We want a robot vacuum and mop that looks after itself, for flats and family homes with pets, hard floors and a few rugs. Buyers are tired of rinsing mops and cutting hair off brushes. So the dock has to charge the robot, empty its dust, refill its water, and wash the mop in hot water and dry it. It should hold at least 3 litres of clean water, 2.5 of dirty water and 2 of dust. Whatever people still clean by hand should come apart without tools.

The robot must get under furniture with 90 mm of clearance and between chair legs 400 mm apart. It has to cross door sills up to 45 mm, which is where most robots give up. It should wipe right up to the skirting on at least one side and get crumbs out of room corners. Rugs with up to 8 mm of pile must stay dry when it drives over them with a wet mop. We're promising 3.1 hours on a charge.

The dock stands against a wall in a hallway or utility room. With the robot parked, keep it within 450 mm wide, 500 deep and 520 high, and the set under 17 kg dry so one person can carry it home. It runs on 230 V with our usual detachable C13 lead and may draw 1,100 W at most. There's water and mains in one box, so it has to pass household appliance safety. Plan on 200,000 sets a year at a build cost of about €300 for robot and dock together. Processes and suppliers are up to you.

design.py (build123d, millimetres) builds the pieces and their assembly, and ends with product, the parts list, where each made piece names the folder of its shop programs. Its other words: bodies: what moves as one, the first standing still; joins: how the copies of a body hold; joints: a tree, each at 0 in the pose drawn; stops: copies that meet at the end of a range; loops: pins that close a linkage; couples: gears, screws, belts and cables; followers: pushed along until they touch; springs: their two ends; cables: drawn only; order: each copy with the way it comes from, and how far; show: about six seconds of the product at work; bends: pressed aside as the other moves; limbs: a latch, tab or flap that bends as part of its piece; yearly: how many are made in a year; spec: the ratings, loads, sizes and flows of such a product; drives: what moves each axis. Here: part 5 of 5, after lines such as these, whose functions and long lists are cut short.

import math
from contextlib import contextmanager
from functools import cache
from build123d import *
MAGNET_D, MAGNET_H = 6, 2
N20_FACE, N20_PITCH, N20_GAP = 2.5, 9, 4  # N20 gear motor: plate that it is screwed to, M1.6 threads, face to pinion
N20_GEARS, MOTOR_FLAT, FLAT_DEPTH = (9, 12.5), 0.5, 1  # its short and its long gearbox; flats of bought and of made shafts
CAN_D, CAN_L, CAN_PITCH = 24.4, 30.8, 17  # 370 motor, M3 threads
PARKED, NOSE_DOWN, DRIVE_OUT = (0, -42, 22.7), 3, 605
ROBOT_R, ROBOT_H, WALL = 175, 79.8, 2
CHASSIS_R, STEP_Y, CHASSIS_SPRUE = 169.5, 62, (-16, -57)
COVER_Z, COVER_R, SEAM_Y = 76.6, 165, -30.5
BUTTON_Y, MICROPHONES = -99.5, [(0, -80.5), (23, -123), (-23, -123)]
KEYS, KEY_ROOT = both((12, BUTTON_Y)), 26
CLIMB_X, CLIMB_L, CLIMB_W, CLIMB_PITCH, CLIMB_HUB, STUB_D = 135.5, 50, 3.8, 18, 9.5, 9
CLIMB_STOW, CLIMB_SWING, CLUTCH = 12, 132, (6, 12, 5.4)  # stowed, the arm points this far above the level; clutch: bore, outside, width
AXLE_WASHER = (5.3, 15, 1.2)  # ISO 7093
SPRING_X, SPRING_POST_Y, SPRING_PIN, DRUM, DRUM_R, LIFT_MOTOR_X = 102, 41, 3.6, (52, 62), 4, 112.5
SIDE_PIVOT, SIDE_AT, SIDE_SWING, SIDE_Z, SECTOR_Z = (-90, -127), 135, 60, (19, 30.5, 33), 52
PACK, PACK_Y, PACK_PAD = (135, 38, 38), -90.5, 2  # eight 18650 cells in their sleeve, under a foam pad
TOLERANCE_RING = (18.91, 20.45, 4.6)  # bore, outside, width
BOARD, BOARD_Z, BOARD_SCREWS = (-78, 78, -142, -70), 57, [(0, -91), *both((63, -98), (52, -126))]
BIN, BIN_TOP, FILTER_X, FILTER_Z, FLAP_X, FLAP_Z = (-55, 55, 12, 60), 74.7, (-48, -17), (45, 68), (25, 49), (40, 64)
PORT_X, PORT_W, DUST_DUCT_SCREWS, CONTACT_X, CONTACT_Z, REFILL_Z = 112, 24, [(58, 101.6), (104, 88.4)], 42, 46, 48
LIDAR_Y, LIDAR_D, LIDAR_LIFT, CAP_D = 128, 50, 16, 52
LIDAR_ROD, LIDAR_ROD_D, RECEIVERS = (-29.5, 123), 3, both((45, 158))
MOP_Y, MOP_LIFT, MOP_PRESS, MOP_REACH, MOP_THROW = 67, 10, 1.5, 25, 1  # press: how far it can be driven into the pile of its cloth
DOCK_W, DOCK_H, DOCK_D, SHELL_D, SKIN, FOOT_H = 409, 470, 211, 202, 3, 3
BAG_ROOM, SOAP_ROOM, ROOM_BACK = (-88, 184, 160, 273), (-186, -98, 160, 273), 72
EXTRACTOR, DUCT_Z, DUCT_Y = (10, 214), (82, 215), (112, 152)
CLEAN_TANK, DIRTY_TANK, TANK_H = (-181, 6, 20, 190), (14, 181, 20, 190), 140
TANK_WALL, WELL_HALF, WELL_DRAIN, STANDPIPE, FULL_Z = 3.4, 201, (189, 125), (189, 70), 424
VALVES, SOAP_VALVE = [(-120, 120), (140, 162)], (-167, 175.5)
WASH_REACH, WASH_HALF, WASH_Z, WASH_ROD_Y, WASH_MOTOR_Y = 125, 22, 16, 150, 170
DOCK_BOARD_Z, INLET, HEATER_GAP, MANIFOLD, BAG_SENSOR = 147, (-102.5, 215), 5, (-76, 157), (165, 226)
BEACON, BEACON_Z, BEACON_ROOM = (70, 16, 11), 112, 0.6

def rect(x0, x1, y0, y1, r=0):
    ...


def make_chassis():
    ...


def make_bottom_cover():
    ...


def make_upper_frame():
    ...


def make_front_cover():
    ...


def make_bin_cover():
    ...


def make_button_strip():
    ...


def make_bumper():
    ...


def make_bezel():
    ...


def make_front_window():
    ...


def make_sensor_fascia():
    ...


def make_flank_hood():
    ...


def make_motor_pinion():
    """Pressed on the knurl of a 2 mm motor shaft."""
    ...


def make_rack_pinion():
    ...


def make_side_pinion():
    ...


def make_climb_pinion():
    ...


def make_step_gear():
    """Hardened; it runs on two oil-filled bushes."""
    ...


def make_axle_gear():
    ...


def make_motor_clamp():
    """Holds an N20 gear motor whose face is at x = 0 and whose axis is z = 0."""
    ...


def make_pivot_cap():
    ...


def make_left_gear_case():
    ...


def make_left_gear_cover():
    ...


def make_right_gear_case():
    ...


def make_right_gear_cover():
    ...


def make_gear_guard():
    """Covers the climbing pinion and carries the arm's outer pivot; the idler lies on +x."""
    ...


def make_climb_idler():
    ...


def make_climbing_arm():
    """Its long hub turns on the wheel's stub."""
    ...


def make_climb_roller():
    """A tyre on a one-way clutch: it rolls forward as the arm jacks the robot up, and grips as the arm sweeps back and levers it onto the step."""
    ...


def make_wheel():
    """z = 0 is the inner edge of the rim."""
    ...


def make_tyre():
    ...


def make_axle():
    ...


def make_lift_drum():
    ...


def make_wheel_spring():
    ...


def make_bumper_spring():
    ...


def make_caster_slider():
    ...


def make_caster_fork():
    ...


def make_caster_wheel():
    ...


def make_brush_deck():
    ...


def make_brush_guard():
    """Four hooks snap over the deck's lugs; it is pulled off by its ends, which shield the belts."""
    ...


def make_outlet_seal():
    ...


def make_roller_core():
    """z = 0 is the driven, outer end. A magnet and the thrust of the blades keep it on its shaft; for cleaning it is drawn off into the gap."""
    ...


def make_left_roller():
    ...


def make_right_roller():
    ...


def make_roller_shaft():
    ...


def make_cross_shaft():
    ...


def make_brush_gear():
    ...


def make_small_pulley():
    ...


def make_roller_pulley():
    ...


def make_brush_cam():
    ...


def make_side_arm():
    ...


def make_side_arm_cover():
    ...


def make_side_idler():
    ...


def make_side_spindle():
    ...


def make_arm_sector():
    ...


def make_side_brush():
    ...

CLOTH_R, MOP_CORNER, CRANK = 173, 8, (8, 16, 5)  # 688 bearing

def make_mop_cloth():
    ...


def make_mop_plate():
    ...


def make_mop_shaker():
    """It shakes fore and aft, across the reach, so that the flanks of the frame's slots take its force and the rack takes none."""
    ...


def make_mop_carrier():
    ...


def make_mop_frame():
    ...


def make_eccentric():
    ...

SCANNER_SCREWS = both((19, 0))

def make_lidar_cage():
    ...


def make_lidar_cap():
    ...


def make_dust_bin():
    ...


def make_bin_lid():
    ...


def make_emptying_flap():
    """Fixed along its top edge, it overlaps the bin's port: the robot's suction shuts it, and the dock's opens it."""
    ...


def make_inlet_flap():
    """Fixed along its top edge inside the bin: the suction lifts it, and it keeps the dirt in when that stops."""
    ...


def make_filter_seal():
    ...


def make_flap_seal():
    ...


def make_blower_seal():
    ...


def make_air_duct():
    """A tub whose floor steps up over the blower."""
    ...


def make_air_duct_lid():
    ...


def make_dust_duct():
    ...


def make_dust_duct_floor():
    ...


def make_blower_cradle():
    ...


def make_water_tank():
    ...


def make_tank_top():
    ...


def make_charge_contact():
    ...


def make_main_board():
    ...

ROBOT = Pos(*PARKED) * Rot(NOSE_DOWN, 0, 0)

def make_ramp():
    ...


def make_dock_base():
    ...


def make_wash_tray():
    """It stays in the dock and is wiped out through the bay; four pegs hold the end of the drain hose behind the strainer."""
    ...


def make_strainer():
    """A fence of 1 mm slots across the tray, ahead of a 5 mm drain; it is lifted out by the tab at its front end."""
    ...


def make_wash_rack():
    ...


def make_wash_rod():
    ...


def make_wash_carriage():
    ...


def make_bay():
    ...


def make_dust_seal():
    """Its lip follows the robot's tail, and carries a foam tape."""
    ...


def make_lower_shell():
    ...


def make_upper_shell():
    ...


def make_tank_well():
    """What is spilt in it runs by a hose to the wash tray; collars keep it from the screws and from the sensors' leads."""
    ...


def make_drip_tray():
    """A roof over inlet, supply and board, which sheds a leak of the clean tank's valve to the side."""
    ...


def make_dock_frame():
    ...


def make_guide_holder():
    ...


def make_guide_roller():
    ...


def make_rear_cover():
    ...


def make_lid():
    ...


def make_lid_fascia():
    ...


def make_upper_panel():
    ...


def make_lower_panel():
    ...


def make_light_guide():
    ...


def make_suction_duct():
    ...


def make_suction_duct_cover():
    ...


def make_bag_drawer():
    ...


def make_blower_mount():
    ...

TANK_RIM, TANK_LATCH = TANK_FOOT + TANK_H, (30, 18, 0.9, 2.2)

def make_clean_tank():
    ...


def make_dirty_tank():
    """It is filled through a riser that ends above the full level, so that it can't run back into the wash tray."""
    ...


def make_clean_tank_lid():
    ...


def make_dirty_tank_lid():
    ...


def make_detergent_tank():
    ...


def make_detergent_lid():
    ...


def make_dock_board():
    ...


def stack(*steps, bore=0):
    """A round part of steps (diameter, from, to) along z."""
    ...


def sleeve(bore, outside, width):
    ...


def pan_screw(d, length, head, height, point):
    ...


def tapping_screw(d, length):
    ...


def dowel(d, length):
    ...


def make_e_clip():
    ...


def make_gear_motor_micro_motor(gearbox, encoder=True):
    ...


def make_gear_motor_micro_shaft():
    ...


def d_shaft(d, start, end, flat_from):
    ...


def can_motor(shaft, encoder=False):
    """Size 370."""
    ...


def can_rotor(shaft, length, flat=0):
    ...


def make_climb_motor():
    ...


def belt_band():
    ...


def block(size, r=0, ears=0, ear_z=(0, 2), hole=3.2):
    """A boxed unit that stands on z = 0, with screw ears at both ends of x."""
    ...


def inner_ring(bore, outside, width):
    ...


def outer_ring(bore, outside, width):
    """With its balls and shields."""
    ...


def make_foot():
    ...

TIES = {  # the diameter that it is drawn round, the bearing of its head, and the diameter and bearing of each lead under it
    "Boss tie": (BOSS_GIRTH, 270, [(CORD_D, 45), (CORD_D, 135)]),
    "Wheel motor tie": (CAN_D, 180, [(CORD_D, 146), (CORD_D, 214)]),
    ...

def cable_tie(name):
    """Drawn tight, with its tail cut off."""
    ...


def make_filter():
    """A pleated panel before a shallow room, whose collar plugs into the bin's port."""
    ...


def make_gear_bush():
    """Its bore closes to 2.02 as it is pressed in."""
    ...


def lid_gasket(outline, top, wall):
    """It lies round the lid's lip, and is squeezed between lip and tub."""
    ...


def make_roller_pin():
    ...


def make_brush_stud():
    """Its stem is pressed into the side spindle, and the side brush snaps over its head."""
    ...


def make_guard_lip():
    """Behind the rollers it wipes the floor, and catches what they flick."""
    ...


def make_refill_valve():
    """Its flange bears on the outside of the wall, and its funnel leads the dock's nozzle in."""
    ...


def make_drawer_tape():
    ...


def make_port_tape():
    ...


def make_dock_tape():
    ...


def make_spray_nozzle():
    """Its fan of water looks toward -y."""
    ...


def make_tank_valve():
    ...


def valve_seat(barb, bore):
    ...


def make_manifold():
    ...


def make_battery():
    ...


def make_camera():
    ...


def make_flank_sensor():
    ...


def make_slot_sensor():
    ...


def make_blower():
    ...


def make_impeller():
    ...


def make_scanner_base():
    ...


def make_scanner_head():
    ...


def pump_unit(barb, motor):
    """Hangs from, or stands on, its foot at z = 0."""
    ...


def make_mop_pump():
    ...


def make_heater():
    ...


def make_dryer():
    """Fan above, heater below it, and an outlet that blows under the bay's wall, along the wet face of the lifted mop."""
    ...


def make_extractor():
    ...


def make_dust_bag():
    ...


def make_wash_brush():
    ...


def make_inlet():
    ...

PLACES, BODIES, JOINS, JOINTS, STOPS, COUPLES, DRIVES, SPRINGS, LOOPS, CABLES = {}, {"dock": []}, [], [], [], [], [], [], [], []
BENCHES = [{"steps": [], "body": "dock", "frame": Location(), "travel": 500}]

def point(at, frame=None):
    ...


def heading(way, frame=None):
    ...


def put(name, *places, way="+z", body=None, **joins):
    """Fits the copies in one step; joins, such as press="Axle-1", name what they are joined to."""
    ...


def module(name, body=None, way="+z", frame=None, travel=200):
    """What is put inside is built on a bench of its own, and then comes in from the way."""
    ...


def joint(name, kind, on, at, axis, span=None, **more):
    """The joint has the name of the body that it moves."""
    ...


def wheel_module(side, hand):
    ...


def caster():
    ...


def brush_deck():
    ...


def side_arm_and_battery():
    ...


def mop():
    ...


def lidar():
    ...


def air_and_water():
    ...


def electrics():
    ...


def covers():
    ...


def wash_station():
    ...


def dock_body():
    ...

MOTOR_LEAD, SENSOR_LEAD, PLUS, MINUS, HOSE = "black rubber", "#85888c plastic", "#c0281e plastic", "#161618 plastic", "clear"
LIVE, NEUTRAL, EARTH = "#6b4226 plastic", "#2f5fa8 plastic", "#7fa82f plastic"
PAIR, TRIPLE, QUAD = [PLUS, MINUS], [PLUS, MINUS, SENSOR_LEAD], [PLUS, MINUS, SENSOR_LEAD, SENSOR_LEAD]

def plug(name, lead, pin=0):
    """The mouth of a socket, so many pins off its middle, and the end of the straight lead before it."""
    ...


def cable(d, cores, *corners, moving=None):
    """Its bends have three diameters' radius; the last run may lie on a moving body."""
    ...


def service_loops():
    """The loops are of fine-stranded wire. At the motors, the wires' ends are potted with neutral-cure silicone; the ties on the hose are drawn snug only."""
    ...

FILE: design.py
def robot_harness():
    cable(2.4, [SENSOR_LEAD], *plug("camera", 8.1, 0.5))  # camera
    cable(1.8, [PLUS], *plug("battery", 3, 1.5), (23, -59, 54), (17, -74.5, 56.6), (17, -74.5, 47.6))  # battery, plus
    cable(1.2, [SENSOR_LEAD], *plug("battery", 12), (12, -74.5, 53.6), (12, -74.5, 47.6))  # battery, thermistor
    cable(1.8, [MINUS], *plug("battery", 17, -1.5), (7, -74.5, 54.6), (7, -74.5, 47.6))  # battery, minus
    cable(3, [HOSE], (66, 22, 17), (66, 22, 73), (57, 6, 67), (-61, 7, 55), (-67, 45, 48), (-67, 45, 40))  # hose, tank to pump
    cable(3, [HOSE], (0, 165, 48), (0, 157, 48), (32, 152, 49), (54, 88, 70), (66, 50, 69), (66, 50, 55))  # hose, refill valve to tank
    cable(2, PAIR, *plug("brush", 39), (4, -55, 30), (23, -55, 30), moving="brush lift")  # brush
    cable(2.4, [MOTOR_LEAD], *plug("brush cam", 8), (-28, -69, 69), (-19.8, -57, 26), (-28.8, -57, 26), moving="brush lift")  # brush cam
    cable(2.4, [MOTOR_LEAD], *plug("swing", 11), (-64.4, -138.5, 16.9), (-64.4, -132.5, 16.9))  # swing
    cable(2.4, [MOTOR_LEAD], *plug("caster", 20), (44, -145, 47), (45.5, -123.7, 38), (37.5, -123.7, 38))  # caster
    cable(2.6, [MOTOR_LEAD], *plug("blower", 3), (-99, 23, 57), (-115, 60, 53), (-134, 92, 50), (-120, 92, 50))  # blower
    cable(2.4, [MOTOR_LEAD], *plug("lidar lift", 4), (-100, 51, 46), (-78, 48, 42), (-63, 124, 41), (-88.5, 139, 54.5), (-67.5, 139, 54.5))  # lidar lift
    cable(2.4, [MOTOR_LEAD], *plug("mop lift", 6), (69, 18, 69), (78, 112, 68), (86.5, 121, 49), (75.5, 121, 49))  # mop lift
    cable(1.8, PAIR, *plug("pump", 1), (-76, 36, 64), (-76, 36, 56))  # pump
    cable(1.5, [PLUS], *plug("contacts", 2, 0.5), (97, 109, 71), (42, 152, 46.5), (42, 155, 46.5))  # contact, plus
    cable(1.5, [MINUS], *plug("contacts", 29, -0.5), (-58, 7, 45), (-73, 56, 37), (-48, 99, 43), (-50, 118, 46), (-37, 136, 46), (-42, 154, 46.5), (-42, 155, 46.5))  # contact, minus
    cable(1.6, QUAD, *plug("flank", 6), (-112, -92, 64), (-146, -84, 62), (-152, -68, 60), (-152.5, -64, 60), moving="bumper")  # flank, with a bow for the bumper's travel
    cable(1.6, TRIPLE, *plug("carpet", 7), (75, -125, 26), (75, -125, 24))  # carpet
    cable(1.6, PAIR, *plug("speaker", 4), (104, -92, 24), (104, -92, 21))  # speaker
    cable(1.6, TRIPLE, *plug("deck home", 6), (-12, -69, 68), (26.2, -58, 15), (54.2, -58, 15))  # deck home
    cable(2.4, [MOTOR_LEAD], *plug("left lift", 31), (92, 44, 62), (102, 65, 62), (151, 67, 62), (151, *DRUM), (143, *DRUM))  # left lift, behind spring and drum
    cable(1.6, TRIPLE, *plug("left bumper", 3), (116, -102, 43), (119, -102, 43))  # left bumper
    cable(1.6, TRIPLE, *plug("left front cliff", 6), (42, -145, 25), (42, -145, 23))  # left front cliff
    cable(1.6, TRIPLE, *plug("left cliff", 22), (155, 0, 72), (155, 0, 23))  # left cliff
    cable(1.6, TRIPLE, *plug("left home", 3), (91, -100, 65), (98, 58, 69), (133.5, 68, 47), (133.5, 55, 47))  # left home
    cable(1.6, TRIPLE, *plug("left homing", 6), (82, 64, 71), (45, 152, 69), (45, 155, 69))  # left homing
    cable(2.4, [MOTOR_LEAD], *plug("right lift", 16), (-91, 6, 60), (-88, 61, 63), (-151, 69, 62), (-151, *DRUM), (-143, *DRUM))  # right lift, behind spring and drum
    cable(1.6, TRIPLE, *plug("right bumper", 3), (-86, -121, 58), (-117, -102, 43), (-119, -102, 43))  # right bumper
    cable(1.6, TRIPLE, *plug("right front cliff", 6), (-42, -145, 35), (-42, -145, 23))  # right front cliff
    cable(1.6, TRIPLE, *plug("right cliff", 6), (-142, -80, 54), (-151, -58, 38), (-155, 0, 27), (-155, 0, 23))  # right cliff
    cable(1.6, TRIPLE, *plug("right home", 7), (-78, -90, 69), (-113, 58, 50), (-125, 67, 47), (-133.5, 61, 47), (-133.5, 55, 47))  # right home
    cable(1.6, TRIPLE, *plug("right homing", 5), (-52, -114, 69), (-70, -63, 68), (-92, 43, 39), (-56, 96, 39), (-45, 135, 69), (-45, 155, 69))  # right homing


def dock_harness():
    """The hose and the lead of the carriage lie in loops that are long enough for both ends of its run."""
    cable(3, [HOSE], (-52, 182, 116), (-34, 182, 116), (-67, 189, 71), (-70, 192, 62), (-130, 186, 58), (-126, 156, 56), (-30, 152, 54), (0, 146, 20.8), (0, 137, 20.8), moving="wash carriage")  # hose, heater to carriage
    cable(2.4, [MOTOR_LEAD], *plug("wash motor", 19), (-37, 150, 163), (-42, 156, 113), (-36, 196, 66), (90, 194, 58), (90, 174, 58), (0, 170, 51.3), (0, 170, 44.3), moving="wash carriage")  # wash motor
    cable(7, [HOSE], (161, 114, 9.6), (161, 114, 16.6), (163, 164.5, 100), (163, 164.5, 107))  # hose, tray to drain pump
    cable(7, [HOSE], (137, 164.5, 107), (137, 164.5, 60), (140, 120, 99.4), (140, 120, 170), (*VALVES[1], 250), (*VALVES[1], 284.4))  # hose, drain pump to dirty tank
    cable(7, [HOSE], (189, 125, 290), (189, 125, 273), (169, 119, 185), (147, 114, 141), (161, 80, 20), (161, 80, 16))  # hose, tank well to tray
    cable(4, [HOSE], (-120, 120, 284.4), (-120, 120, 278.4), (-170, 119, 236), (-165, 123, 138), (-160, 135, 76), (-88, 157, 79), (-88, 157, 119))  # hose, clean tank to manifold
    cable(4, [HOSE], (-64, 157, 119), (-64, 157, 113), (-33, 164.5, 71), (-33, 164.5, 107))  # hose, manifold to wash pump
    cable(4, [HOSE], (-72, 157, 119), (-72, 157, 81), (37, 164.5, 72), (37, 164.5, 107))  # hose, manifold to refill pump
    cable(4, [HOSE], (11, 164.5, 107), (11, 164.5, 102), (0, 172, 79.8), (0, 152, 79.8))  # hose, refill pump to nozzle
    cable(4, [HOSE], (-7, 164.5, 107), (-7, 164.5, 93), (-50, 142, 99), (-165, 173, 89), (-193, 182, 116), (-164, 182, 116))  # hose, wash pump to heater
    cable(3.6, [HOSE], (-167, 89.6, 175.5), (-167, 98.6, 175.5), (-160, 126, 78), (-138, 137, 77), (81, 164.5, 74), (81, 164.5, 107))  # hose, detergent to dosing pump
    cable(3.6, [HOSE], (55, 164.5, 107), (55, 164.5, 74), (-80, 157, 50), (-80, 157, 119))  # hose, dosing pump to manifold
    cable(2.4, [LIVE], (-109.5, 187, 217), (-109.5, 181, 217), (-110, 170, 183), (-110, 170, 181))  # mains, live
    cable(2.4, [NEUTRAL], (-95.5, 187, 217), (-95.5, 181, 217), (-95, 170, 183), (-95, 170, 181))  # mains, neutral
    cable(4.5, [MOTOR_LEAD], (-70, 150, 181), (-70, 150, 186), (-52, 139, 214), (-29, 139, 214))  # extractor
    cable(2.4, [EARTH], (-102.5, 191, 211), (-102.5, 191, 202), (-51, 131, 214), (-29, 131, 214))  # earth, inlet to extractor
    cable(2.4, [EARTH], (-102.5, 187, 213), (-102.5, 168, 213), (-144, 201, 183), (-158, 199, 95), (-146, 188, 77), (-146, 188, 96))  # earth, inlet to heater
    cable(4, [MOTOR_LEAD], (-146, 180, 170), (-158, 180, 170), (-163, 205, 95), (-134, 188, 74), (-134, 188, 96))  # heater
    cable(3, [MOTOR_LEAD], *plug("supply", 2, 1), (-126.6, 134, 174), (-126.6, 142, 174))  # supply
    cable(2.6, [MOTOR_LEAD], *plug("dryer", 26, 0.5), (-46, 168, 186), (-49, 142, 120), (-101, 142, 120))  # dryer
    cable(1.8, [PLUS], *plug("pins", 10, -0.5), (-41, 148, 136), (42, 148, 85.5), (42, 142, 85.5))  # charge pin, plus
    cable(1.8, [MINUS], *plug("pins", 6, 0.5), (-74, 128, 161), (-54, 143, 146), (-53, 149, 142), (-42, 149, 85.5), (-42, 142, 85.5))  # charge pin, minus
    cable(2, PAIR, *plug("wash pump", 7), (-74, 140, 160), (-49, 140, 165), (-39, 163, 116), (-35, 173, 77), (-20, 176, 68), (-20, 176, 79))  # wash pump
    cable(2, PAIR, *plug("refill pump", 8), (-49, 142, 156), (-14, 156, 81), (13, 185, 77), (24, 176, 67), (24, 176, 79))  # refill pump
    cable(2, PAIR, *plug("dosing pump", 12), (-34, 143, 146), (25, 170, 64), (68, 176, 73), (68, 176, 79))  # dosing pump
    cable(2, PAIR, *plug("drain pump", 5), (-61, 140, 169), (3, 141, 151), (32, 150, 142), (61, 155, 123), (150, 176, 68), (150, 176, 79))  # drain pump
    cable(1.6, TRIPLE, *plug("beacon", 11, -0.5), (-33, 150, 144), (-26, 152, 112), (-26, 146, 112))  # beacon
    cable(1.6, PAIR, *plug("lamp", 2), (-43, 77, 277), (0, 7, 290), (0, 5, 290))  # lamp
    cable(1.6, PAIR, *plug("heater sensor", 9), (-74, 112, 178), (-37, 148, 155), (-56, 154, 100), (-70, 182, 88), (-70, 182, 96))  # heater sensor
    cable(1.6, TRIPLE, *plug("clean level", 1), (-97, 79, 194), (-90, 84, 283.5), (-90, 84, 284.5))  # clean level
    cable(1.6, TRIPLE, *plug("dirty level", 6), (17, 74, 152), (42, 79, 159), (72, 82, 188), (97, 77, 232), (146, 81, 271), (189, 71.5, 298), (189, 71.5, 416))  # dirty level
    cable(1.6, TRIPLE, *plug("dirty tank", 4), (-74, 88, 162), (0, 89, 149), (29, 89, 154), (54, 90, 167), (96, 87, 231), (161, 76, 278), (187, 69, 297), (191, 69, 321), (194, 50, 377), (194, 50, 380))  # dirty tank
    cable(1.6, TRIPLE, *plug("tray level", 7), (20, 94, 150), (132, 112, 143), (182, 80, 54), (182, 80, 22))  # tray level
    cable(1.6, TRIPLE, *plug("bag", 6), (47, 77, 143), (165, 87, 226), (165, 81, 226))  # bag


wash_station()
dock_body()
dock_harness()
with module("robot", "robot", [(0, -8, 2.5), (0, -500, 0)], ROBOT):
    put("Chassis")
    caster()
    side_arm_and_battery()
    wheel_module(1, "left")
    wheel_module(-1, "right")
    brush_deck()
    mop()
    lidar()
    air_and_water()
    electrics()
    service_loops()
    covers()
    robot_harness()
    joint("robot", "turn-slide", "dock", (0, ROBOT_R, ROBOT_H), "-y", {"slide": [0, DRIVE_OUT], "turn": [0, 8]}, about=heading("-x"), loose=True, after={"mop lift": MOP_LIFT, "brush cam": 180})

# ------------------------------------------------------------------ pieces
WHITE, DARK, BLACK, NATURAL, SILVER, STEEL = "#eeeeef plastic", "#3b3b3d plastic", "#161618 plastic", "#e6e2d6 plastic", "#b8b9bc paint", "zinc steel"
MADE = [  # material, finish, pieces
    ("PC-ABS V0", DARK, ["Chassis", "Dock frame", "Bay"]),
    ("PC-ABS", DARK, ["Mop frame", "Lidar cage", "Lid fascia", "Guide holder"]),
    ("ABS", DARK, ["Bottom cover", "Brush deck", "Brush guard", "Mop plate", "Dock base", "Ramp", "Wash tray", "Tank well", "Bag drawer", "Suction duct",
        "Suction duct cover"]),
    ("ABS", WHITE, ["Upper frame", "Bumper", "Flank hood", "Side arm", "Side arm cover", "Lid"]),
    ("ABS V0", WHITE, ["Lower shell", "Upper shell", "Rear cover", "Drip tray"]),
    ("PC-ABS", SILVER, ["Front cover", "Bin cover"]),
    ("ABS", SILVER, ["Sensor fascia", "Upper panel", "Lower panel"]),
    ("PC", "#b9bbbf plastic", ["Button strip"]),
    ("PC", BLACK, ["Bezel", "Front window", "Lidar cap", "Light guide"]),
    ("PC", "clear", ["Dust bin", "Bin lid"]),
    ("ABS", "#9a9da1 plastic", ["Air duct", "Air duct lid", "Dust duct", "Dust duct floor", "Water tank", "Tank top"]),
    ("PA6-GF30", BLACK, ["Left gear case", "Right gear case", "Left gear cover", "Right gear cover", "Gear guard", "Caster fork", "Motor clamp", "Wheel", "Roller core",
        "Wash carriage"]),
    ("PA6", BLACK, ["Caster wheel", "Mop carrier", "Mop shaker", "Side idler"]),
    ("acetal (POM)", NATURAL, ["Motor pinion", "Side spindle", "Arm sector", "Pivot cap", "Caster slider", "Wash rack"]),
    ("acetal (POM)", BLACK, ["Guide roller"]),
    ("PP", "#9a9da1 plastic", ["Strainer", "Clean tank", "Dirty tank", "Clean tank lid", "Dirty tank lid", "Detergent tank", "Detergent lid"]),
    ("TPU", "#222222 rubber", ["Tyre", "Climb roller"]),
    ("TPU", "#8e8e90 plastic", ["Side brush"]),
    ("silicone", "#55575a rubber", ["Left roller", "Right roller", "Blower cradle", "Blower mount"]),
    ("rubber EPDM", "#222222 rubber", ["Emptying flap", "Inlet flap"]),
    ("rubber EPDM", "#55575a rubber", ["Dust seal"]),
    ("foam", "#222222 rubber", ["Outlet seal", "Flap seal", "Filter seal", "Blower seal"]),
    ("fabric", "#d5d7da plastic", ["Mop cloth"]),
    ("sintered steel", "blackened steel", ["Climb pinion", "Axle gear", "Climb idler", "Climbing arm", "Brush gear", "Small pulley", "Roller pulley", "Brush cam",
        "Eccentric"]),
    ("sintered stainless steel", "stainless steel", ["Rack pinion"]),
    ("alloy steel 42CrMo4", "blackened steel", ["Side pinion", "Step gear"]),
    ("zinc", "zinc", ["Lift drum"]),
    ("stainless steel 303", "stainless steel", ["Axle", "Cross shaft", "Wash rod"]),
    ("stainless steel 420", "stainless steel", ["Roller shaft"]),
    ("stainless steel 304", "stainless steel", ["Wheel spring", "Bumper spring"]),
    ("phosphor bronze", "nickel", ["Charge contact"]),
    ("FR4", "#1d6b3a plastic", ["Main board", "Dock board"]),
]
STANDARD = {
    "Screw 2.2x6.5": "TAPPING 2.2x6.5", "Screw 2.9x6.5": "TAPPING 2.9x6.5", "Screw 2.9x9.5": "TAPPING 2.9x9.5", "Screw 2.9x13": "TAPPING 2.9x13",
    "Screw M1.6x4": "ISO7045 M1.6x4", "Screw M2x5": "ISO7045 M2x5", "Screw M3x4": "ISO7045 M3x4", "Screw M3x5": "ISO7045 M3x5", "Washer M3": "ISO7089 M3",
    "Pin 2x12": "ISO2338 2x12", "Pin 2x10": "ISO2338 2x10", "E-clip": "DIN6799 4", "Magnet": "MAGNET 6x2", "Foot": "FOOT 10x3", "Roller bearing": "BEARING 684",
    "Roller bearing ring": "BEARING 684", "Crank bearing": "BEARING 688", "Crank bearing ring": "BEARING 688",
}


def tapped(d, pitch, apart, depth, way=-1):
    return [{"male": False, "d": d, "pitch": pitch, "from": [x, 0, 0], "to": [x, 0, way * depth]} for x in (apart / 2, -apart / 2)]


def bought(name, finish, grams, **more):
    return {"bought": name, "finish": finish, "grams": grams, **more}


def unit(fixed, moving, name, finish, grams, **more):
    return {fixed: bought(name, finish, grams[0], **more), moving: bought(name, finish, grams[1])}


N20_THREADS, CAN_THREADS = tapped(1.6, 0.35, N20_PITCH, 1.5), tapped(3, 0.5, CAN_PITCH, 2.6)
UNITS = {
    **unit("Axle bearing", "Axle bearing ring", "sealed ball bearing 685-2RS, 5 x 11 x 5", "stainless steel", (1.3, 0.6)),
    **unit("Gear motor", "Gear motor shaft", "high-power micro metal gear motor, 1000:1, 12 V, 30 rpm, 0.15 N m, with Hall encoder", STEEL, (9.5, 1.5), threads=N20_THREADS),
    **unit("Short gear motor", "Short gear motor shaft", "high-power micro metal gear motor, 380:1, 12 V, 73 rpm, 0.075 N m, with Hall encoder", STEEL, (8.5, 1.5), threads=N20_THREADS),
    **unit("Fast gear motor", "Fast gear motor shaft", "high-power micro metal gear motor, 30:1, 12 V, 1000 rpm, 0.008 N m", STEEL, (8.5, 1.5), threads=N20_THREADS),
    **unit("Wheel motor", "Wheel rotor", "brushed DC motor 370, 14.4 V, 4500 rpm, with knurled shaft and magnetic encoder", STEEL, (42, 18), threads=CAN_THREADS),
    **unit("Brush motor", "Brush rotor", "brushed DC motor 370, 14.4 V, 10400 rpm, 12 W, with knurled shaft", STEEL, (38, 18), threads=CAN_THREADS),
    **unit("Shake motor", "Shake rotor", "brushed DC motor 370, 14.4 V, 4000 rpm, with ball bearings and 3 mm D shaft", STEEL, (39, 19), threads=CAN_THREADS),
    **unit("Climb motor", "Climb motor shaft", "planetary gear motor 22 mm, 12 V, 85 rpm, 0.4 N m, with Hall encoder", STEEL, (66, 1.3), threads=tapped(2, 0.4, CLIMB_PITCH, 4)),
    **unit("Blower", "Impeller", "brushless centrifugal blower motor with driver, 14.4 V 50 W, 36 kPa", BLACK, (135, 20)),
    **unit("Scanner", "Scanner head", "laser range scanner on a brushless spindle motor, 5 V 1.5 W", BLACK, (44, 26), threads=tapped(2, 0.4, 2 * SCANNER_SCREWS[0][0], 4, 1)),
    "Battery": bought("lithium-ion pack 4S2P of 18650 cells, 14.4 V 6.4 Ah, with protection board and thermistor", "#2f5fa8 plastic", 420),
    "Camera unit": bought("structured-light and colour camera module with LED lamp, USB, 5 V 2 W", BLACK, 45),
    "Flank sensor": bought("vertical-beam range sensor, 3.3 V", BLACK, 6),
    "Cliff sensor": bought("infrared cliff sensor, 3.3 V", BLACK, 2),
    "Carpet sensor": bought("ultrasonic carpet sensor, 3.3 V", STEEL, 3),
    "Bumper sensor": bought("slotted optical switch, 3.3 V", BLACK, 1),
    "Speaker": bought("loudspeaker 28 mm, 8 ohm 1 W", BLACK, 8),
    "Filter": bought("washable pleated air filter 72 x 52 with mesh pre-screen, in a PP frame with outlet collar", WHITE, 18, material="PP"),  # its mesh is left off
    "Home sensor": bought("reflective optical switch, 3.3 V", BLACK, 0.3),
    "Homing receiver": bought("infrared receiver module, 38 kHz, 3.3 V", BLACK, 0.8),
    "Presence sensor": bought("reflective optical proximity switch, 3.3 V", BLACK, 1.5),
    "Level sensor": bought("potted non-contact capacitive liquid level sensor, 3.3 V", BLACK, 9),
    "Battery pad": bought("self-adhesive EPDM foam tape 16 x 2", "#222222 rubber", 0.4, material="foam"),
    **{name: bought(f"nylon cable tie 2.5 x 140 ({name.lower()})", NATURAL, 0.2, material="PA6") for name in TIES},  # their ratchet teeth are left off
    "Guard lip": bought("self-adhesive silicone lip seal strip 3 x 3", "#55575a rubber", 0.6, material="silicone"),
    "Tolerance ring": bought("stainless tolerance ring 19 x 4.6, torque limiter, slips at 0.5 N m", "stainless steel", 0.4, material="stainless spring steel 301"),  # its waves are left off
    "Roller clutch": bought("one-way roller clutch 6 x 12 x 5.4", STEEL, 2.5, material="steel"),
    "Roller pin": bought("headed pin 6 x 9.5, hardened to 60 HRC and ground, knurled over 3 at its tip", "steel", 2.8, material="bearing steel 100Cr6"),  # its knurl is left off
    "Axle washer": bought("large washer ISO 7093, 5.3 x 15 x 1.2", STEEL, 1.4, material="steel"),
    "Brush stud": bought("stainless shouldered stud, 3 x 1.4 under a 4.2 head, with knurled stem 2 x 6.5", "stainless steel", 0.4, material="stainless steel 303"),  # its knurl is left off
    "Guide rod": bought("stainless dowel pin ISO 2338, 3 x 45", "stainless steel", 2.5, material="stainless steel 303"),
    "Mop pump": bought("peristaltic water pump, 12 V 1 W", NATURAL, 35),
    "Refill valve": bought("silicone duckbill check valve with flange, funnel and barb", "#55575a rubber", 1, material="silicone"),
    "Belt": bought("timing belt GT2, 130 x 6", "black rubber", 2, material="rubber"),
    "Gear bush": bought("sintered bronze bush ISO 2795, 2 x 4 x 3, bore sized to 2.04", "bronze", 0.2, material="sintered bronze"),
    "Shaft bush": bought("sintered bronze bush 4 x 7 x 3", "bronze", 0.5, material="sintered bronze"),
    "Large washer": bought("penny washer 3.2 x 12 x 1", STEEL, 0.8, material="steel"),
    "Retainer": bought("push-on retaining washer for a 4 mm shaft", "blackened steel", 0.2, material="spring steel"),
    "Arm retainer": bought("push-on retaining washer for a 19 mm shaft", "blackened steel", 1, material="spring steel"),
    "Hinge pin 2x20": bought("stainless hinge pin 2 x 20, knurled over 2 at one end", "stainless steel", 0.5, material="stainless steel 303"),  # its knurl is left off
    "Hinge pin 3x30": bought("stainless hinge pin 3 x 30, knurled over 4 at one end", "stainless steel", 1.7, material="stainless steel 303"),  # its knurl is left off
    "Bin tape": bought("self-adhesive EPDM foam tape 3 x 1.5", "#222222 rubber", 0.2, material="foam"),
    "Clean tank gasket": bought("EPDM foam seal strip 3 x 1.5, butt-bonded to a ring", "#222222 rubber", 0.5, material="foam"),
    "Dirty tank gasket": bought("EPDM foam seal strip 3 x 1.5, butt-bonded to a ring", "#222222 rubber", 0.5, material="foam"),
    "Drawer tape": bought("self-adhesive EPDM foam tape 5 x 1.5", "#222222 rubber", 0.8, material="foam"),
    "Port tape": bought("self-adhesive EPDM foam tape 2.5 x 3", "#222222 rubber", 0.1, material="foam"),
    "Dock tape": bought("self-adhesive EPDM foam tape 2.5 x 3", "#222222 rubber", 0.1, material="foam"),
    "Tank vent": bought("self-adhesive breather membrane 8 mm", WHITE, 0.05),
    "Spray nozzle": bought("flat-fan spray nozzle with barbed peg and hose barb", NATURAL, 0.5),
    "Heater spacer": bought("ceramic spacer 3.2 x 7 x 5", WHITE, 0.4),
    "Valve seat": bought("tank valve seat with opening spigot, O-ring and barb", NATURAL, 4),
    "Drain seat": bought("tank valve seat with opening spigot, O-ring and barb, 5 mm bore", NATURAL, 5),
    "Manifold": bought("four-way barbed hose manifold", NATURAL, 4),
    "Wash brush": bought("nylon strip brush 96 x 10", WHITE, 9, material="foam"),
    "Charge pin": bought("spring-loaded contact pin, 8 mm, 24 V 5 A, stroke 4, pressed in by 2", "brass", 4),
    "Refill nozzle": bought("spring-loaded water nozzle with barb", NATURAL, 2),
    "Beacon": bought("infrared homing beacon module, 38 kHz, 5 V", BLACK, 12),
    "Lamp": bought("white LED lamp 5 mm, 20 mA", "clear", 0.3),
    "Dock pump": bought("peristaltic pump, 20 V 6 W, whose rollers shut the tube at rest", NATURAL, 140),
    "Drain pump": bought("diaphragm waste-water pump with 5 mm passages, 20 V 6 W", NATURAL, 140),
    "Water heater": bought("flow heater 230 V 1000 W with thermistor, thermostat and thermal fuse, in a sealed insulating housing with sheathed lead", BLACK, 360),
    "Dryer": bought("fan heater unit 20 V 40 W with thermostat and thermal fuse", BLACK, 170),
    "Power supply": bought("enclosed power supply 230 V to 20 V 5 A, class II, with fuse and two mains relays", BLACK, 240),
    "Extractor": bought("vacuum blower 230 V 1000 W with thermal cut-out", STEEL, 1250),
    "Dust bag": bought("nonwoven dust bag 2.7 l with collar", WHITE, 35, material="felt"),
    "Tank valve": bought("self-closing tank valve, push-in, with barbed gasket", NATURAL, 5),
    "Mains inlet": bought("IEC appliance inlet C14, 10 A, snap-in, 3 mm panel", BLACK, 11),
}


def copies(name, piece):
    return [place * piece for place in PLACES[name]]


if __name__ == "__main__":
    assembly = Compound(children=[
        *copies("Chassis", make_chassis()),  # Chassis
        *copies("Dock frame", make_dock_frame()),  # Dock frame
        *copies("Bay", make_bay()),  # Bay
        *copies("Mop frame", make_mop_frame()),  # Mop frame
        *copies("Lidar cage", make_lidar_cage()),  # Lidar cage
        *copies("Lid fascia", make_lid_fascia()),  # Lid fascia
        *copies("Guide holder", make_guide_holder()),  # Guide holder
        *copies("Bottom cover", make_bottom_cover()),  # Bottom cover
        *copies("Brush deck", make_brush_deck()),  # Brush deck
        *copies("Brush guard", make_brush_guard()),  # Brush guard
        *copies("Mop plate", make_mop_plate()),  # Mop plate
        *copies("Dock base", make_dock_base()),  # Dock base
        *copies("Ramp", make_ramp()),  # Ramp
        *copies("Wash tray", make_wash_tray()),  # Wash tray
        *copies("Tank well", make_tank_well()),  # Tank well
        *copies("Bag drawer", make_bag_drawer()),  # Bag drawer
        *copies("Suction duct", make_suction_duct()),  # Suction duct
        *copies("Suction duct cover", make_suction_duct_cover()),  # Suction duct cover
        *copies("Upper frame", make_upper_frame()),  # Upper frame
        *copies("Bumper", make_bumper()),  # Bumper
        *copies("Flank hood", make_flank_hood()),  # Flank hood
        *copies("Side arm", make_side_arm()),  # Side arm
        *copies("Side arm cover", make_side_arm_cover()),  # Side arm cover
        *copies("Lid", make_lid()),  # Lid
        *copies("Lower shell", make_lower_shell()),  # Lower shell
        *copies("Upper shell", make_upper_shell()),  # Upper shell
        *copies("Rear cover", make_rear_cover()),  # Rear cover
        *copies("Drip tray", make_drip_tray()),  # Drip tray
        *copies("Front cover", make_front_cover()),  # Front cover
        *copies("Bin cover", make_bin_cover()),  # Bin cover
        *copies("Sensor fascia", make_sensor_fascia()),  # Sensor fascia
        *copies("Upper panel", make_upper_panel()),  # Upper panel
        *copies("Lower panel", make_lower_panel()),  # Lower panel
        *copies("Button strip", make_button_strip()),  # Button strip
        *copies("Bezel", make_bezel()),  # Bezel
        *copies("Front window", make_front_window()),  # Front window
        *copies("Lidar cap", make_lidar_cap()),  # Lidar cap
        *copies("Light guide", make_light_guide()),  # Light guide
        *copies("Dust bin", make_dust_bin()),  # Dust bin
        *copies("Bin lid", make_bin_lid()),  # Bin lid
        *copies("Air duct", make_air_duct()),  # Air duct
        *copies("Air duct lid", make_air_duct_lid()),  # Air duct lid
        *copies("Dust duct", make_dust_duct()),  # Dust duct
        *copies("Dust duct floor", make_dust_duct_floor()),  # Dust duct floor
        *copies("Water tank", make_water_tank()),  # Water tank
        *copies("Tank top", make_tank_top()),  # Tank top
        *copies("Left gear case", make_left_gear_case()),  # Left gear case
        *copies("Right gear case", make_right_gear_case()),  # Right gear case
        *copies("Left gear cover", make_left_gear_cover()),  # Left gear cover
        *copies("Right gear cover", make_right_gear_cover()),  # Right gear cover
        *copies("Gear guard", make_gear_guard()),  # Gear guard
        *copies("Caster fork", make_caster_fork()),  # Caster fork
        *copies("Motor clamp", make_motor_clamp()),  # Motor clamp
        *copies("Wheel", make_wheel()),  # Wheel
        *copies("Roller core", make_roller_core()),  # Roller core
        *copies("Caster wheel", make_caster_wheel()),  # Caster wheel
        *copies("Mop carrier", make_mop_carrier()),  # Mop carrier
        *copies("Mop shaker", make_mop_shaker()),  # Mop shaker
        *copies("Wash carriage", make_wash_carriage()),  # Wash carriage
        *copies("Side idler", make_side_idler()),  # Side idler
        *copies("Motor pinion", make_motor_pinion()),  # Motor pinion
        *copies("Side spindle", make_side_spindle()),  # Side spindle
        *copies("Arm sector", make_arm_sector()),  # Arm sector
        *copies("Pivot cap", make_pivot_cap()),  # Pivot cap
        *copies("Caster slider", make_caster_slider()),  # Caster slider
        *copies("Wash rack", make_wash_rack()),  # Wash rack
        *copies("Climb roller", make_climb_roller()),  # Climb roller
        *copies("Guide roller", make_guide_roller()),  # Guide roller
        *copies("Strainer", make_strainer()),  # Strainer
        *copies("Clean tank", make_clean_tank()),  # Clean tank
        *copies("Dirty tank", make_dirty_tank()),  # Dirty tank
        *copies("Clean tank lid", make_clean_tank_lid()),  # Clean tank lid
        *copies("Dirty tank lid", make_dirty_tank_lid()),  # Dirty tank lid
        *copies("Detergent tank", make_detergent_tank()),  # Detergent tank
        *copies("Detergent lid", make_detergent_lid()),  # Detergent lid
        *copies("Tyre", make_tyre()),  # Tyre
        *copies("Side brush", make_side_brush()),  # Side brush
        *copies("Left roller", make_left_roller()),  # Left roller
        *copies("Right roller", make_right_roller()),  # Right roller
        *copies("Blower cradle", make_blower_cradle()),  # Blower cradle
        *copies("Blower mount", make_blower_mount()),  # Blower mount
        *copies("Emptying flap", make_emptying_flap()),  # Emptying flap
        *copies("Inlet flap", make_inlet_flap()),  # Inlet flap
        *copies("Dust seal", make_dust_seal()),  # Dust seal
        *copies("Outlet seal", make_outlet_seal()),  # Outlet seal
        *copies("Flap seal", make_flap_seal()),  # Flap seal
        *copies("Filter seal", make_filter_seal()),  # Filter seal
        *copies("Blower seal", make_blower_seal()),  # Blower seal
        *copies("Mop cloth", make_mop_cloth()),  # Mop cloth
        *copies("Climb pinion", make_climb_pinion()),  # Climb pinion
        *copies("Axle gear", make_axle_gear()),  # Axle gear
        *copies("Climb idler", make_climb_idler()),  # Climb idler
        *copies("Climbing arm", make_climbing_arm()),  # Climbing arm
        *copies("Brush gear", make_brush_gear()),  # Brush gear
        *copies("Small pulley", make_small_pulley()),  # Small pulley
        *copies("Roller pulley", make_roller_pulley()),  # Roller pulley
        *copies("Brush cam", make_brush_cam()),  # Brush cam
        *copies("Eccentric", make_eccentric()),  # Eccentric

        *copies("Rack pinion", make_rack_pinion()),  # Rack pinion
        *copies("Side pinion", make_side_pinion()),  # Side pinion
        *copies("Step gear", make_step_gear()),  # Step gear
        *copies("Lift drum", make_lift_drum()),  # Lift drum
        *copies("Axle", make_axle()),  # Axle
        *copies("Cross shaft", make_cross_shaft()),  # Cross shaft
        *copies("Wash rod", make_wash_rod()),  # Wash rod
        *copies("Roller shaft", make_roller_shaft()),  # Roller shaft
        *copies("Wheel spring", make_wheel_spring()),  # Wheel spring
        *copies("Bumper spring", make_bumper_spring()),  # Bumper spring
        *copies("Charge contact", make_charge_contact()),  # Charge contact
        *copies("Main board", make_main_board()),  # Main board
        *copies("Dock board", make_dock_board()),  # Dock board
        *copies("Screw 2.2x6.5", tapping_screw(2.2, 6.5)),  # Screw 2.2x6.5
        *copies("Screw 2.9x6.5", tapping_screw(2.9, 6.5)),  # Screw 2.9x6.5
        *copies("Screw 2.9x9.5", tapping_screw(2.9, 9.5)),  # Screw 2.9x9.5
        *copies("Screw 2.9x13", tapping_screw(2.9, 13)),  # Screw 2.9x13
        *copies("Screw M1.6x4", pan_screw(1.6, 4, 3.2, 1.3, False)),  # Screw M1.6x4
        *copies("Screw M2x5", pan_screw(2, 5, 4, 1.6, False)),  # Screw M2x5
        *copies("Screw M3x4", pan_screw(3, 4, 5.6, 2.4, False)),  # Screw M3x4
        *copies("Screw M3x5", pan_screw(3, 5, 5.6, 2.4, False)),  # Screw M3x5
        *copies("Washer M3", stack((7, 0, 0.5), bore=3.2)),  # Washer M3
        *copies("Pin 2x12", dowel(2, 12)),  # Pin 2x12
        *copies("Pin 2x10", dowel(2, 10)),  # Pin 2x10
        *copies("E-clip", make_e_clip()),  # E-clip
        *copies("Magnet", dowel(MAGNET_D, MAGNET_H)),  # Magnet
        *copies("Foot", make_foot()),  # Foot
        *copies("Roller bearing", outer_ring(4, 9, 4)),  # Roller bearing
        *copies("Roller bearing ring", inner_ring(4, 9, 4)),  # Roller bearing ring
        *copies("Crank bearing", outer_ring(*CRANK)),  # Crank bearing
        *copies("Crank bearing ring", inner_ring(*CRANK)),  # Crank bearing ring
        *copies("Axle bearing", outer_ring(5, 11, 5)),  # Axle bearing
        *copies("Axle bearing ring", inner_ring(5, 11, 5)),  # Axle bearing ring
        *copies("Gear motor", make_gear_motor_micro_motor(N20_GEARS[1])),  # Gear motor
        *copies("Gear motor shaft", make_gear_motor_micro_shaft()),  # Gear motor shaft
        *copies("Short gear motor", make_gear_motor_micro_motor(N20_GEARS[0])),  # Short gear motor
        *copies("Short gear motor shaft", make_gear_motor_micro_shaft()),  # Short gear motor shaft
        *copies("Fast gear motor", make_gear_motor_micro_motor(N20_GEARS[0], encoder=False)),  # Fast gear motor
        *copies("Fast gear motor shaft", make_gear_motor_micro_shaft()),  # Fast gear motor shaft
        *copies("Wheel motor", can_motor(2, encoder=True)),  # Wheel motor
        *copies("Wheel rotor", can_rotor(2, 6.5)),  # Wheel rotor
        *copies("Brush motor", can_motor(2)),  # Brush motor
        *copies("Brush rotor", can_rotor(2, 9.5)),  # Brush rotor
        *copies("Shake motor", can_motor(3)),  # Shake motor
        *copies("Shake rotor", can_rotor(3, 11, flat=7)),  # Shake rotor
        *copies("Climb motor", make_climb_motor()),  # Climb motor
        *copies("Climb motor shaft", d_shaft(4, -5.9, 9, 2.5)),  # Climb motor shaft
        *copies("Blower", make_blower()),  # Blower
        *copies("Impeller", make_impeller()),  # Impeller
        *copies("Scanner", make_scanner_base()),  # Scanner
        *copies("Scanner head", make_scanner_head()),  # Scanner head
        *copies("Battery", make_battery()),  # Battery
        *copies("Camera unit", make_camera()),  # Camera unit
        *copies("Flank sensor", make_flank_sensor()),  # Flank sensor
        *copies("Cliff sensor", block((8, 16, 9))),  # Cliff sensor
        *copies("Carpet sensor", stack((12, 0, 10))),  # Carpet sensor
        *copies("Bumper sensor", make_slot_sensor()),  # Bumper sensor
        *copies("Speaker", stack((28, 0, 3), (16, 3, 7))),  # Speaker
        *copies("Filter", make_filter()),  # Filter
        *copies("Home sensor", block((6, 4, 2))),  # Home sensor
        *copies("Homing receiver", block((8, 6, 7))),  # Homing receiver
        *copies("Presence sensor", block((12, 8, 6))),  # Presence sensor
        *copies("Level sensor", block((24, 16, 15.5), 2)),  # Level sensor
        *copies("Battery pad", block((100, 16, PACK_PAD))),  # Battery pad
        *copies("Guard lip", make_guard_lip()),  # Guard lip
        *copies("Tolerance ring", sleeve(*TOLERANCE_RING)),  # Tolerance ring
        *copies("Roller clutch", sleeve(CLUTCH[0] + 0.04, *CLUTCH[1:])),  # Roller clutch
        *copies("Roller pin", make_roller_pin()),  # Roller pin
        *copies("Brush stud", make_brush_stud()),  # Brush stud
        *copies("Axle washer", sleeve(*AXLE_WASHER)),  # Axle washer
        *copies("Guide rod", dowel(LIDAR_ROD_D, 45)),  # Guide rod
        *copies("Mop pump", make_mop_pump()),  # Mop pump
        *copies("Refill valve", make_refill_valve()),  # Refill valve
        *copies("Belt", belt_band()),  # Belt
        *copies("Gear bush", make_gear_bush()),  # Gear bush
        *copies("Shaft bush", stack((7, 0, 3), bore=4.04)),  # Shaft bush
        *copies("Large washer", stack((12, 0, 1), bore=3.2)),  # Large washer
        *copies("Retainer", stack((9, 0, 0.8), bore=3.98)),  # Retainer
        *copies("Arm retainer", stack((26, 0, 0.5), bore=18.8)),  # Arm retainer
        *copies("Hinge pin 2x20", dowel(2, 20)),  # Hinge pin 2x20
        *copies("Hinge pin 3x30", dowel(3, 30)),  # Hinge pin 3x30
        *copies("Bin tape", lid_gasket(rect(*BIN, 5), BIN_TOP, 1.8)),  # Bin tape
        *copies("Clean tank gasket", lid_gasket(rect(*CLEAN_TANK, 16), TANK_RIM, TANK_WALL)),  # Clean tank gasket
        *copies("Dirty tank gasket", lid_gasket(rect(*DIRTY_TANK, 16), TANK_RIM, TANK_WALL)),  # Dirty tank gasket
        *copies("Drawer tape", make_drawer_tape()),  # Drawer tape
        *copies("Port tape", make_port_tape()),  # Port tape
        *copies("Dock tape", make_dock_tape()),  # Dock tape
        *copies("Tank vent", stack((8, 0, 0.3))),  # Tank vent
        *copies("Spray nozzle", make_spray_nozzle()),  # Spray nozzle
        *copies("Heater spacer", stack((7, 0, HEATER_GAP), bore=3.2)),  # Heater spacer
        *copies("Valve seat", valve_seat(3.2, 2)),  # Valve seat
        *copies("Drain seat", valve_seat(6.4, 5)),  # Drain seat
        *copies("Manifold", make_manifold()),  # Manifold
        *copies("Wash brush", make_wash_brush()),  # Wash brush
        *copies("Charge pin", stack((8, 0, 14), (4, 14, 22.48))),  # Charge pin
        *copies("Refill nozzle", stack((3.2, 0, 6), (8, 6, 18), (5, 18, 22.6), bore=2)),  # Refill nozzle
        *copies("Beacon", block(BEACON, 3)),  # Beacon
        *copies("Lamp", stack((5.8, -1, 0), (5, 0, 7.6))),  # Lamp
        *copies("Dock pump", pump_unit(3, 27)),  # Dock pump
        *copies("Drain pump", pump_unit(6.4, 25)),  # Drain pump
        *copies("Water heater", make_heater()),  # Water heater
        *copies("Dryer", make_dryer()),  # Dryer
        *copies("Power supply", block((96, 56, 32), 3, 52)),  # Power supply
        *copies("Extractor", make_extractor()),  # Extractor
        *copies("Dust bag", make_dust_bag()),  # Dust bag
        *copies("Tank valve", make_tank_valve()),  # Tank valve
        *copies("Mains inlet", make_inlet()),  # Mains inlet
        *copies("Boss tie", cable_tie("Boss tie")),  # Boss tie
        *copies("Wheel motor tie", cable_tie("Wheel motor tie")),  # Wheel motor tie
        *copies("Shake motor tie", cable_tie("Shake motor tie")),  # Shake motor tie
        *copies("Shake post tie", cable_tie("Shake post tie")),  # Shake post tie
        *copies("Reach post tie", cable_tie("Reach post tie")),  # Reach post tie
        *copies("Post tie", cable_tie("Post tie")),  # Post tie
    ])

product = {
    "name": "Robot vacuum and mop with washing dock",
    "yearly": 200000,
    "pieces": {
        **{name: {"folder": name.lower().replace(" ", "_"), "material": material, "finish": finish} for material, finish, names in MADE for name in names},
        **{name: {"bought": standard} for name, standard in STANDARD.items()},
        **UNITS,
    },
    "bodies": BODIES,
    "joins": JOINS,
    "joints": JOINTS,
    "stops": STOPS,
    "loops": LOOPS,
    "couples": COUPLES,
    "followers": [{"joint": "brush lift", "between": ["Brush cam-1", "Chassis-1"], "toward": -1}],
    # a key's range is its free travel to the 5 mm tact switch; it then bends 0.25 further with the switch's button, which stops it
    "limbs": [{"name": hand + " key", "of": "Button strip-1", "box": [[min(0, side * KEY_ROOT), BUTTON_Y - 4, BOARD_Z], [max(0, side * KEY_ROOT), BUTTON_Y + 4, ROBOT_H]],
               "at": point((side * KEY_ROOT, BUTTON_Y, COVER_Z - 0.6), ROBOT), "axis": heading((0, -side, 0), ROBOT), "range": [0, 1.3]} for side, hand in ((1, "left"), (-1, "right"))],
    "springs": SPRINGS,
    "bends": [["Side brush-1", "Ramp-1"]],  # its soft legs sweep the floor, and give way to the ramp
    # Robot rails: battery 14.4 V 6.4 Ah, 6.3 A fuse; 5 V 3 A from a TPS5430; 3.3 V 0.8 A from an AMS1117. The contacts feed a BQ24610 step-down charger, which needs no
    # controller: 2.5 A, then 16.8 V, with a precharge of 0.25 A for a flat pack, a timer, and the pack's thermistor.
    # On 14.4 V, each by its own lead (six cores where the motor has an encoder): DRV8870 bridges for both wheels (0.85 A limit), both climbing motors and the main brush
    # (1.65 A), the side brush (0.7 A), side swing, brush cam and mop reach (0.4 A), and the wheel, caster, mop and lidar lifts (0.22 A). Each bridge's shunt goes to an
    # analogue input, by which the controller sees a jam and homes an axis on its stop; climbing arms and brush deck have home sensors. Low-side switches for the mop shaker
    # and pump; the blower has its own driver (3.5 A on doubled cores, speed and tacho lines). On 5 V: the Linux module with Wi-Fi and Bluetooth, which maps and takes the
    # scanner (serial), camera (USB) and three microphones; the speaker (PAM8302A). On 3.3 V, to inputs of the STM32: four cliff sensors, carpet, two bumper and flank
    # sensors, three home sensors, two homing receivers, and the two keys, of which either stops all drives.
    # Dock rails: mains 230 V from the inlet, under the drip tray, to the fused supply, whose two relays feed the earthed heater (4.3 A) and extractor (4.3 A) in turn; 20 V 5 A
    # to the dock board, with low-side switches for four pumps and the dryer, a DRV8870 for the wash motor (0.4 A, with encoder) and a P-channel switch for the charge pins,
    # which closes when they sense the robot's load, and opens like the dryer's while heater or extractor runs; 5 V for the beacon and the lamp; 3.3 V for the controller, the radio by which the robot asks for service, the heater's
    # thermistor, and the sensors for clean tank empty, dirty tank full, dirty tank in place, tray flooded and bag in place, each of which stops its pumps, heater or extractor.
    "cables": CABLES,
    "drives": DRIVES,
    "order": BENCHES[0]["steps"],
    "show": [
        {"move": {"lidar lift": LIDAR_LIFT, "mop lift": MOP_LIFT, "brush cam": 180, "wash carriage": WASH_REACH}, "seconds": 0.7},
        {"move": {"robot.slide": 290, "left wheel": 475, "right wheel": 475, "lidar spin": 720, "wash carriage": -WASH_REACH}, "seconds": 1.2, "steady": True},
        {"move": {"robot.slide": DRIVE_OUT, "robot.turn": NOSE_DOWN, "left wheel": 990, "right wheel": 990, "lidar spin": 1440, "wash carriage": 0}, "seconds": 1.2, "steady": True},
        {"move": {"mop lift": 0, "brush cam": 360, "side swing": SIDE_SWING, "mop reach": MOP_REACH, "side brush": 720, "main brush": 1440, "fan": 1440, "lidar spin": 2160}, "seconds": 1, "steady": True},
        {"move": {"side brush": 1440, "main brush": 2880, "fan": 2880, "mop vibration": 1440, "lidar spin": 2880, "lid": 80}, "seconds": 1, "steady": True},
        {"move": {"robot.turn": 7.5, "mop lift": MOP_LIFT, "left lift": 13, "right lift": 13, "caster lift": 23, "left climb": 24, "right climb": 24, "lid": 0}, "seconds": 0.8},
        {"move": {"left lift": 0, "right lift": 0, "left climb": 57, "right climb": 57}, "seconds": 0.6},
    ],
    "spec": {"grams": 15400, "size": [DOCK_W, None, DOCK_H], "volts": 230, "watts": 1100, "run_hours": 3.1, "hot": {"Dryer-1": 70, "Water heater-1": 110},
             "flows": [{"of": "air", "bar": 0.2, "in": point((sum(FLAP_X) / 2, STEP_Y + 4, sum(FLAP_Z) / 2), ROBOT), "out": [PORT_X, ROOM_BACK, DUCT_Z[1]], "bore": 12}]},
}
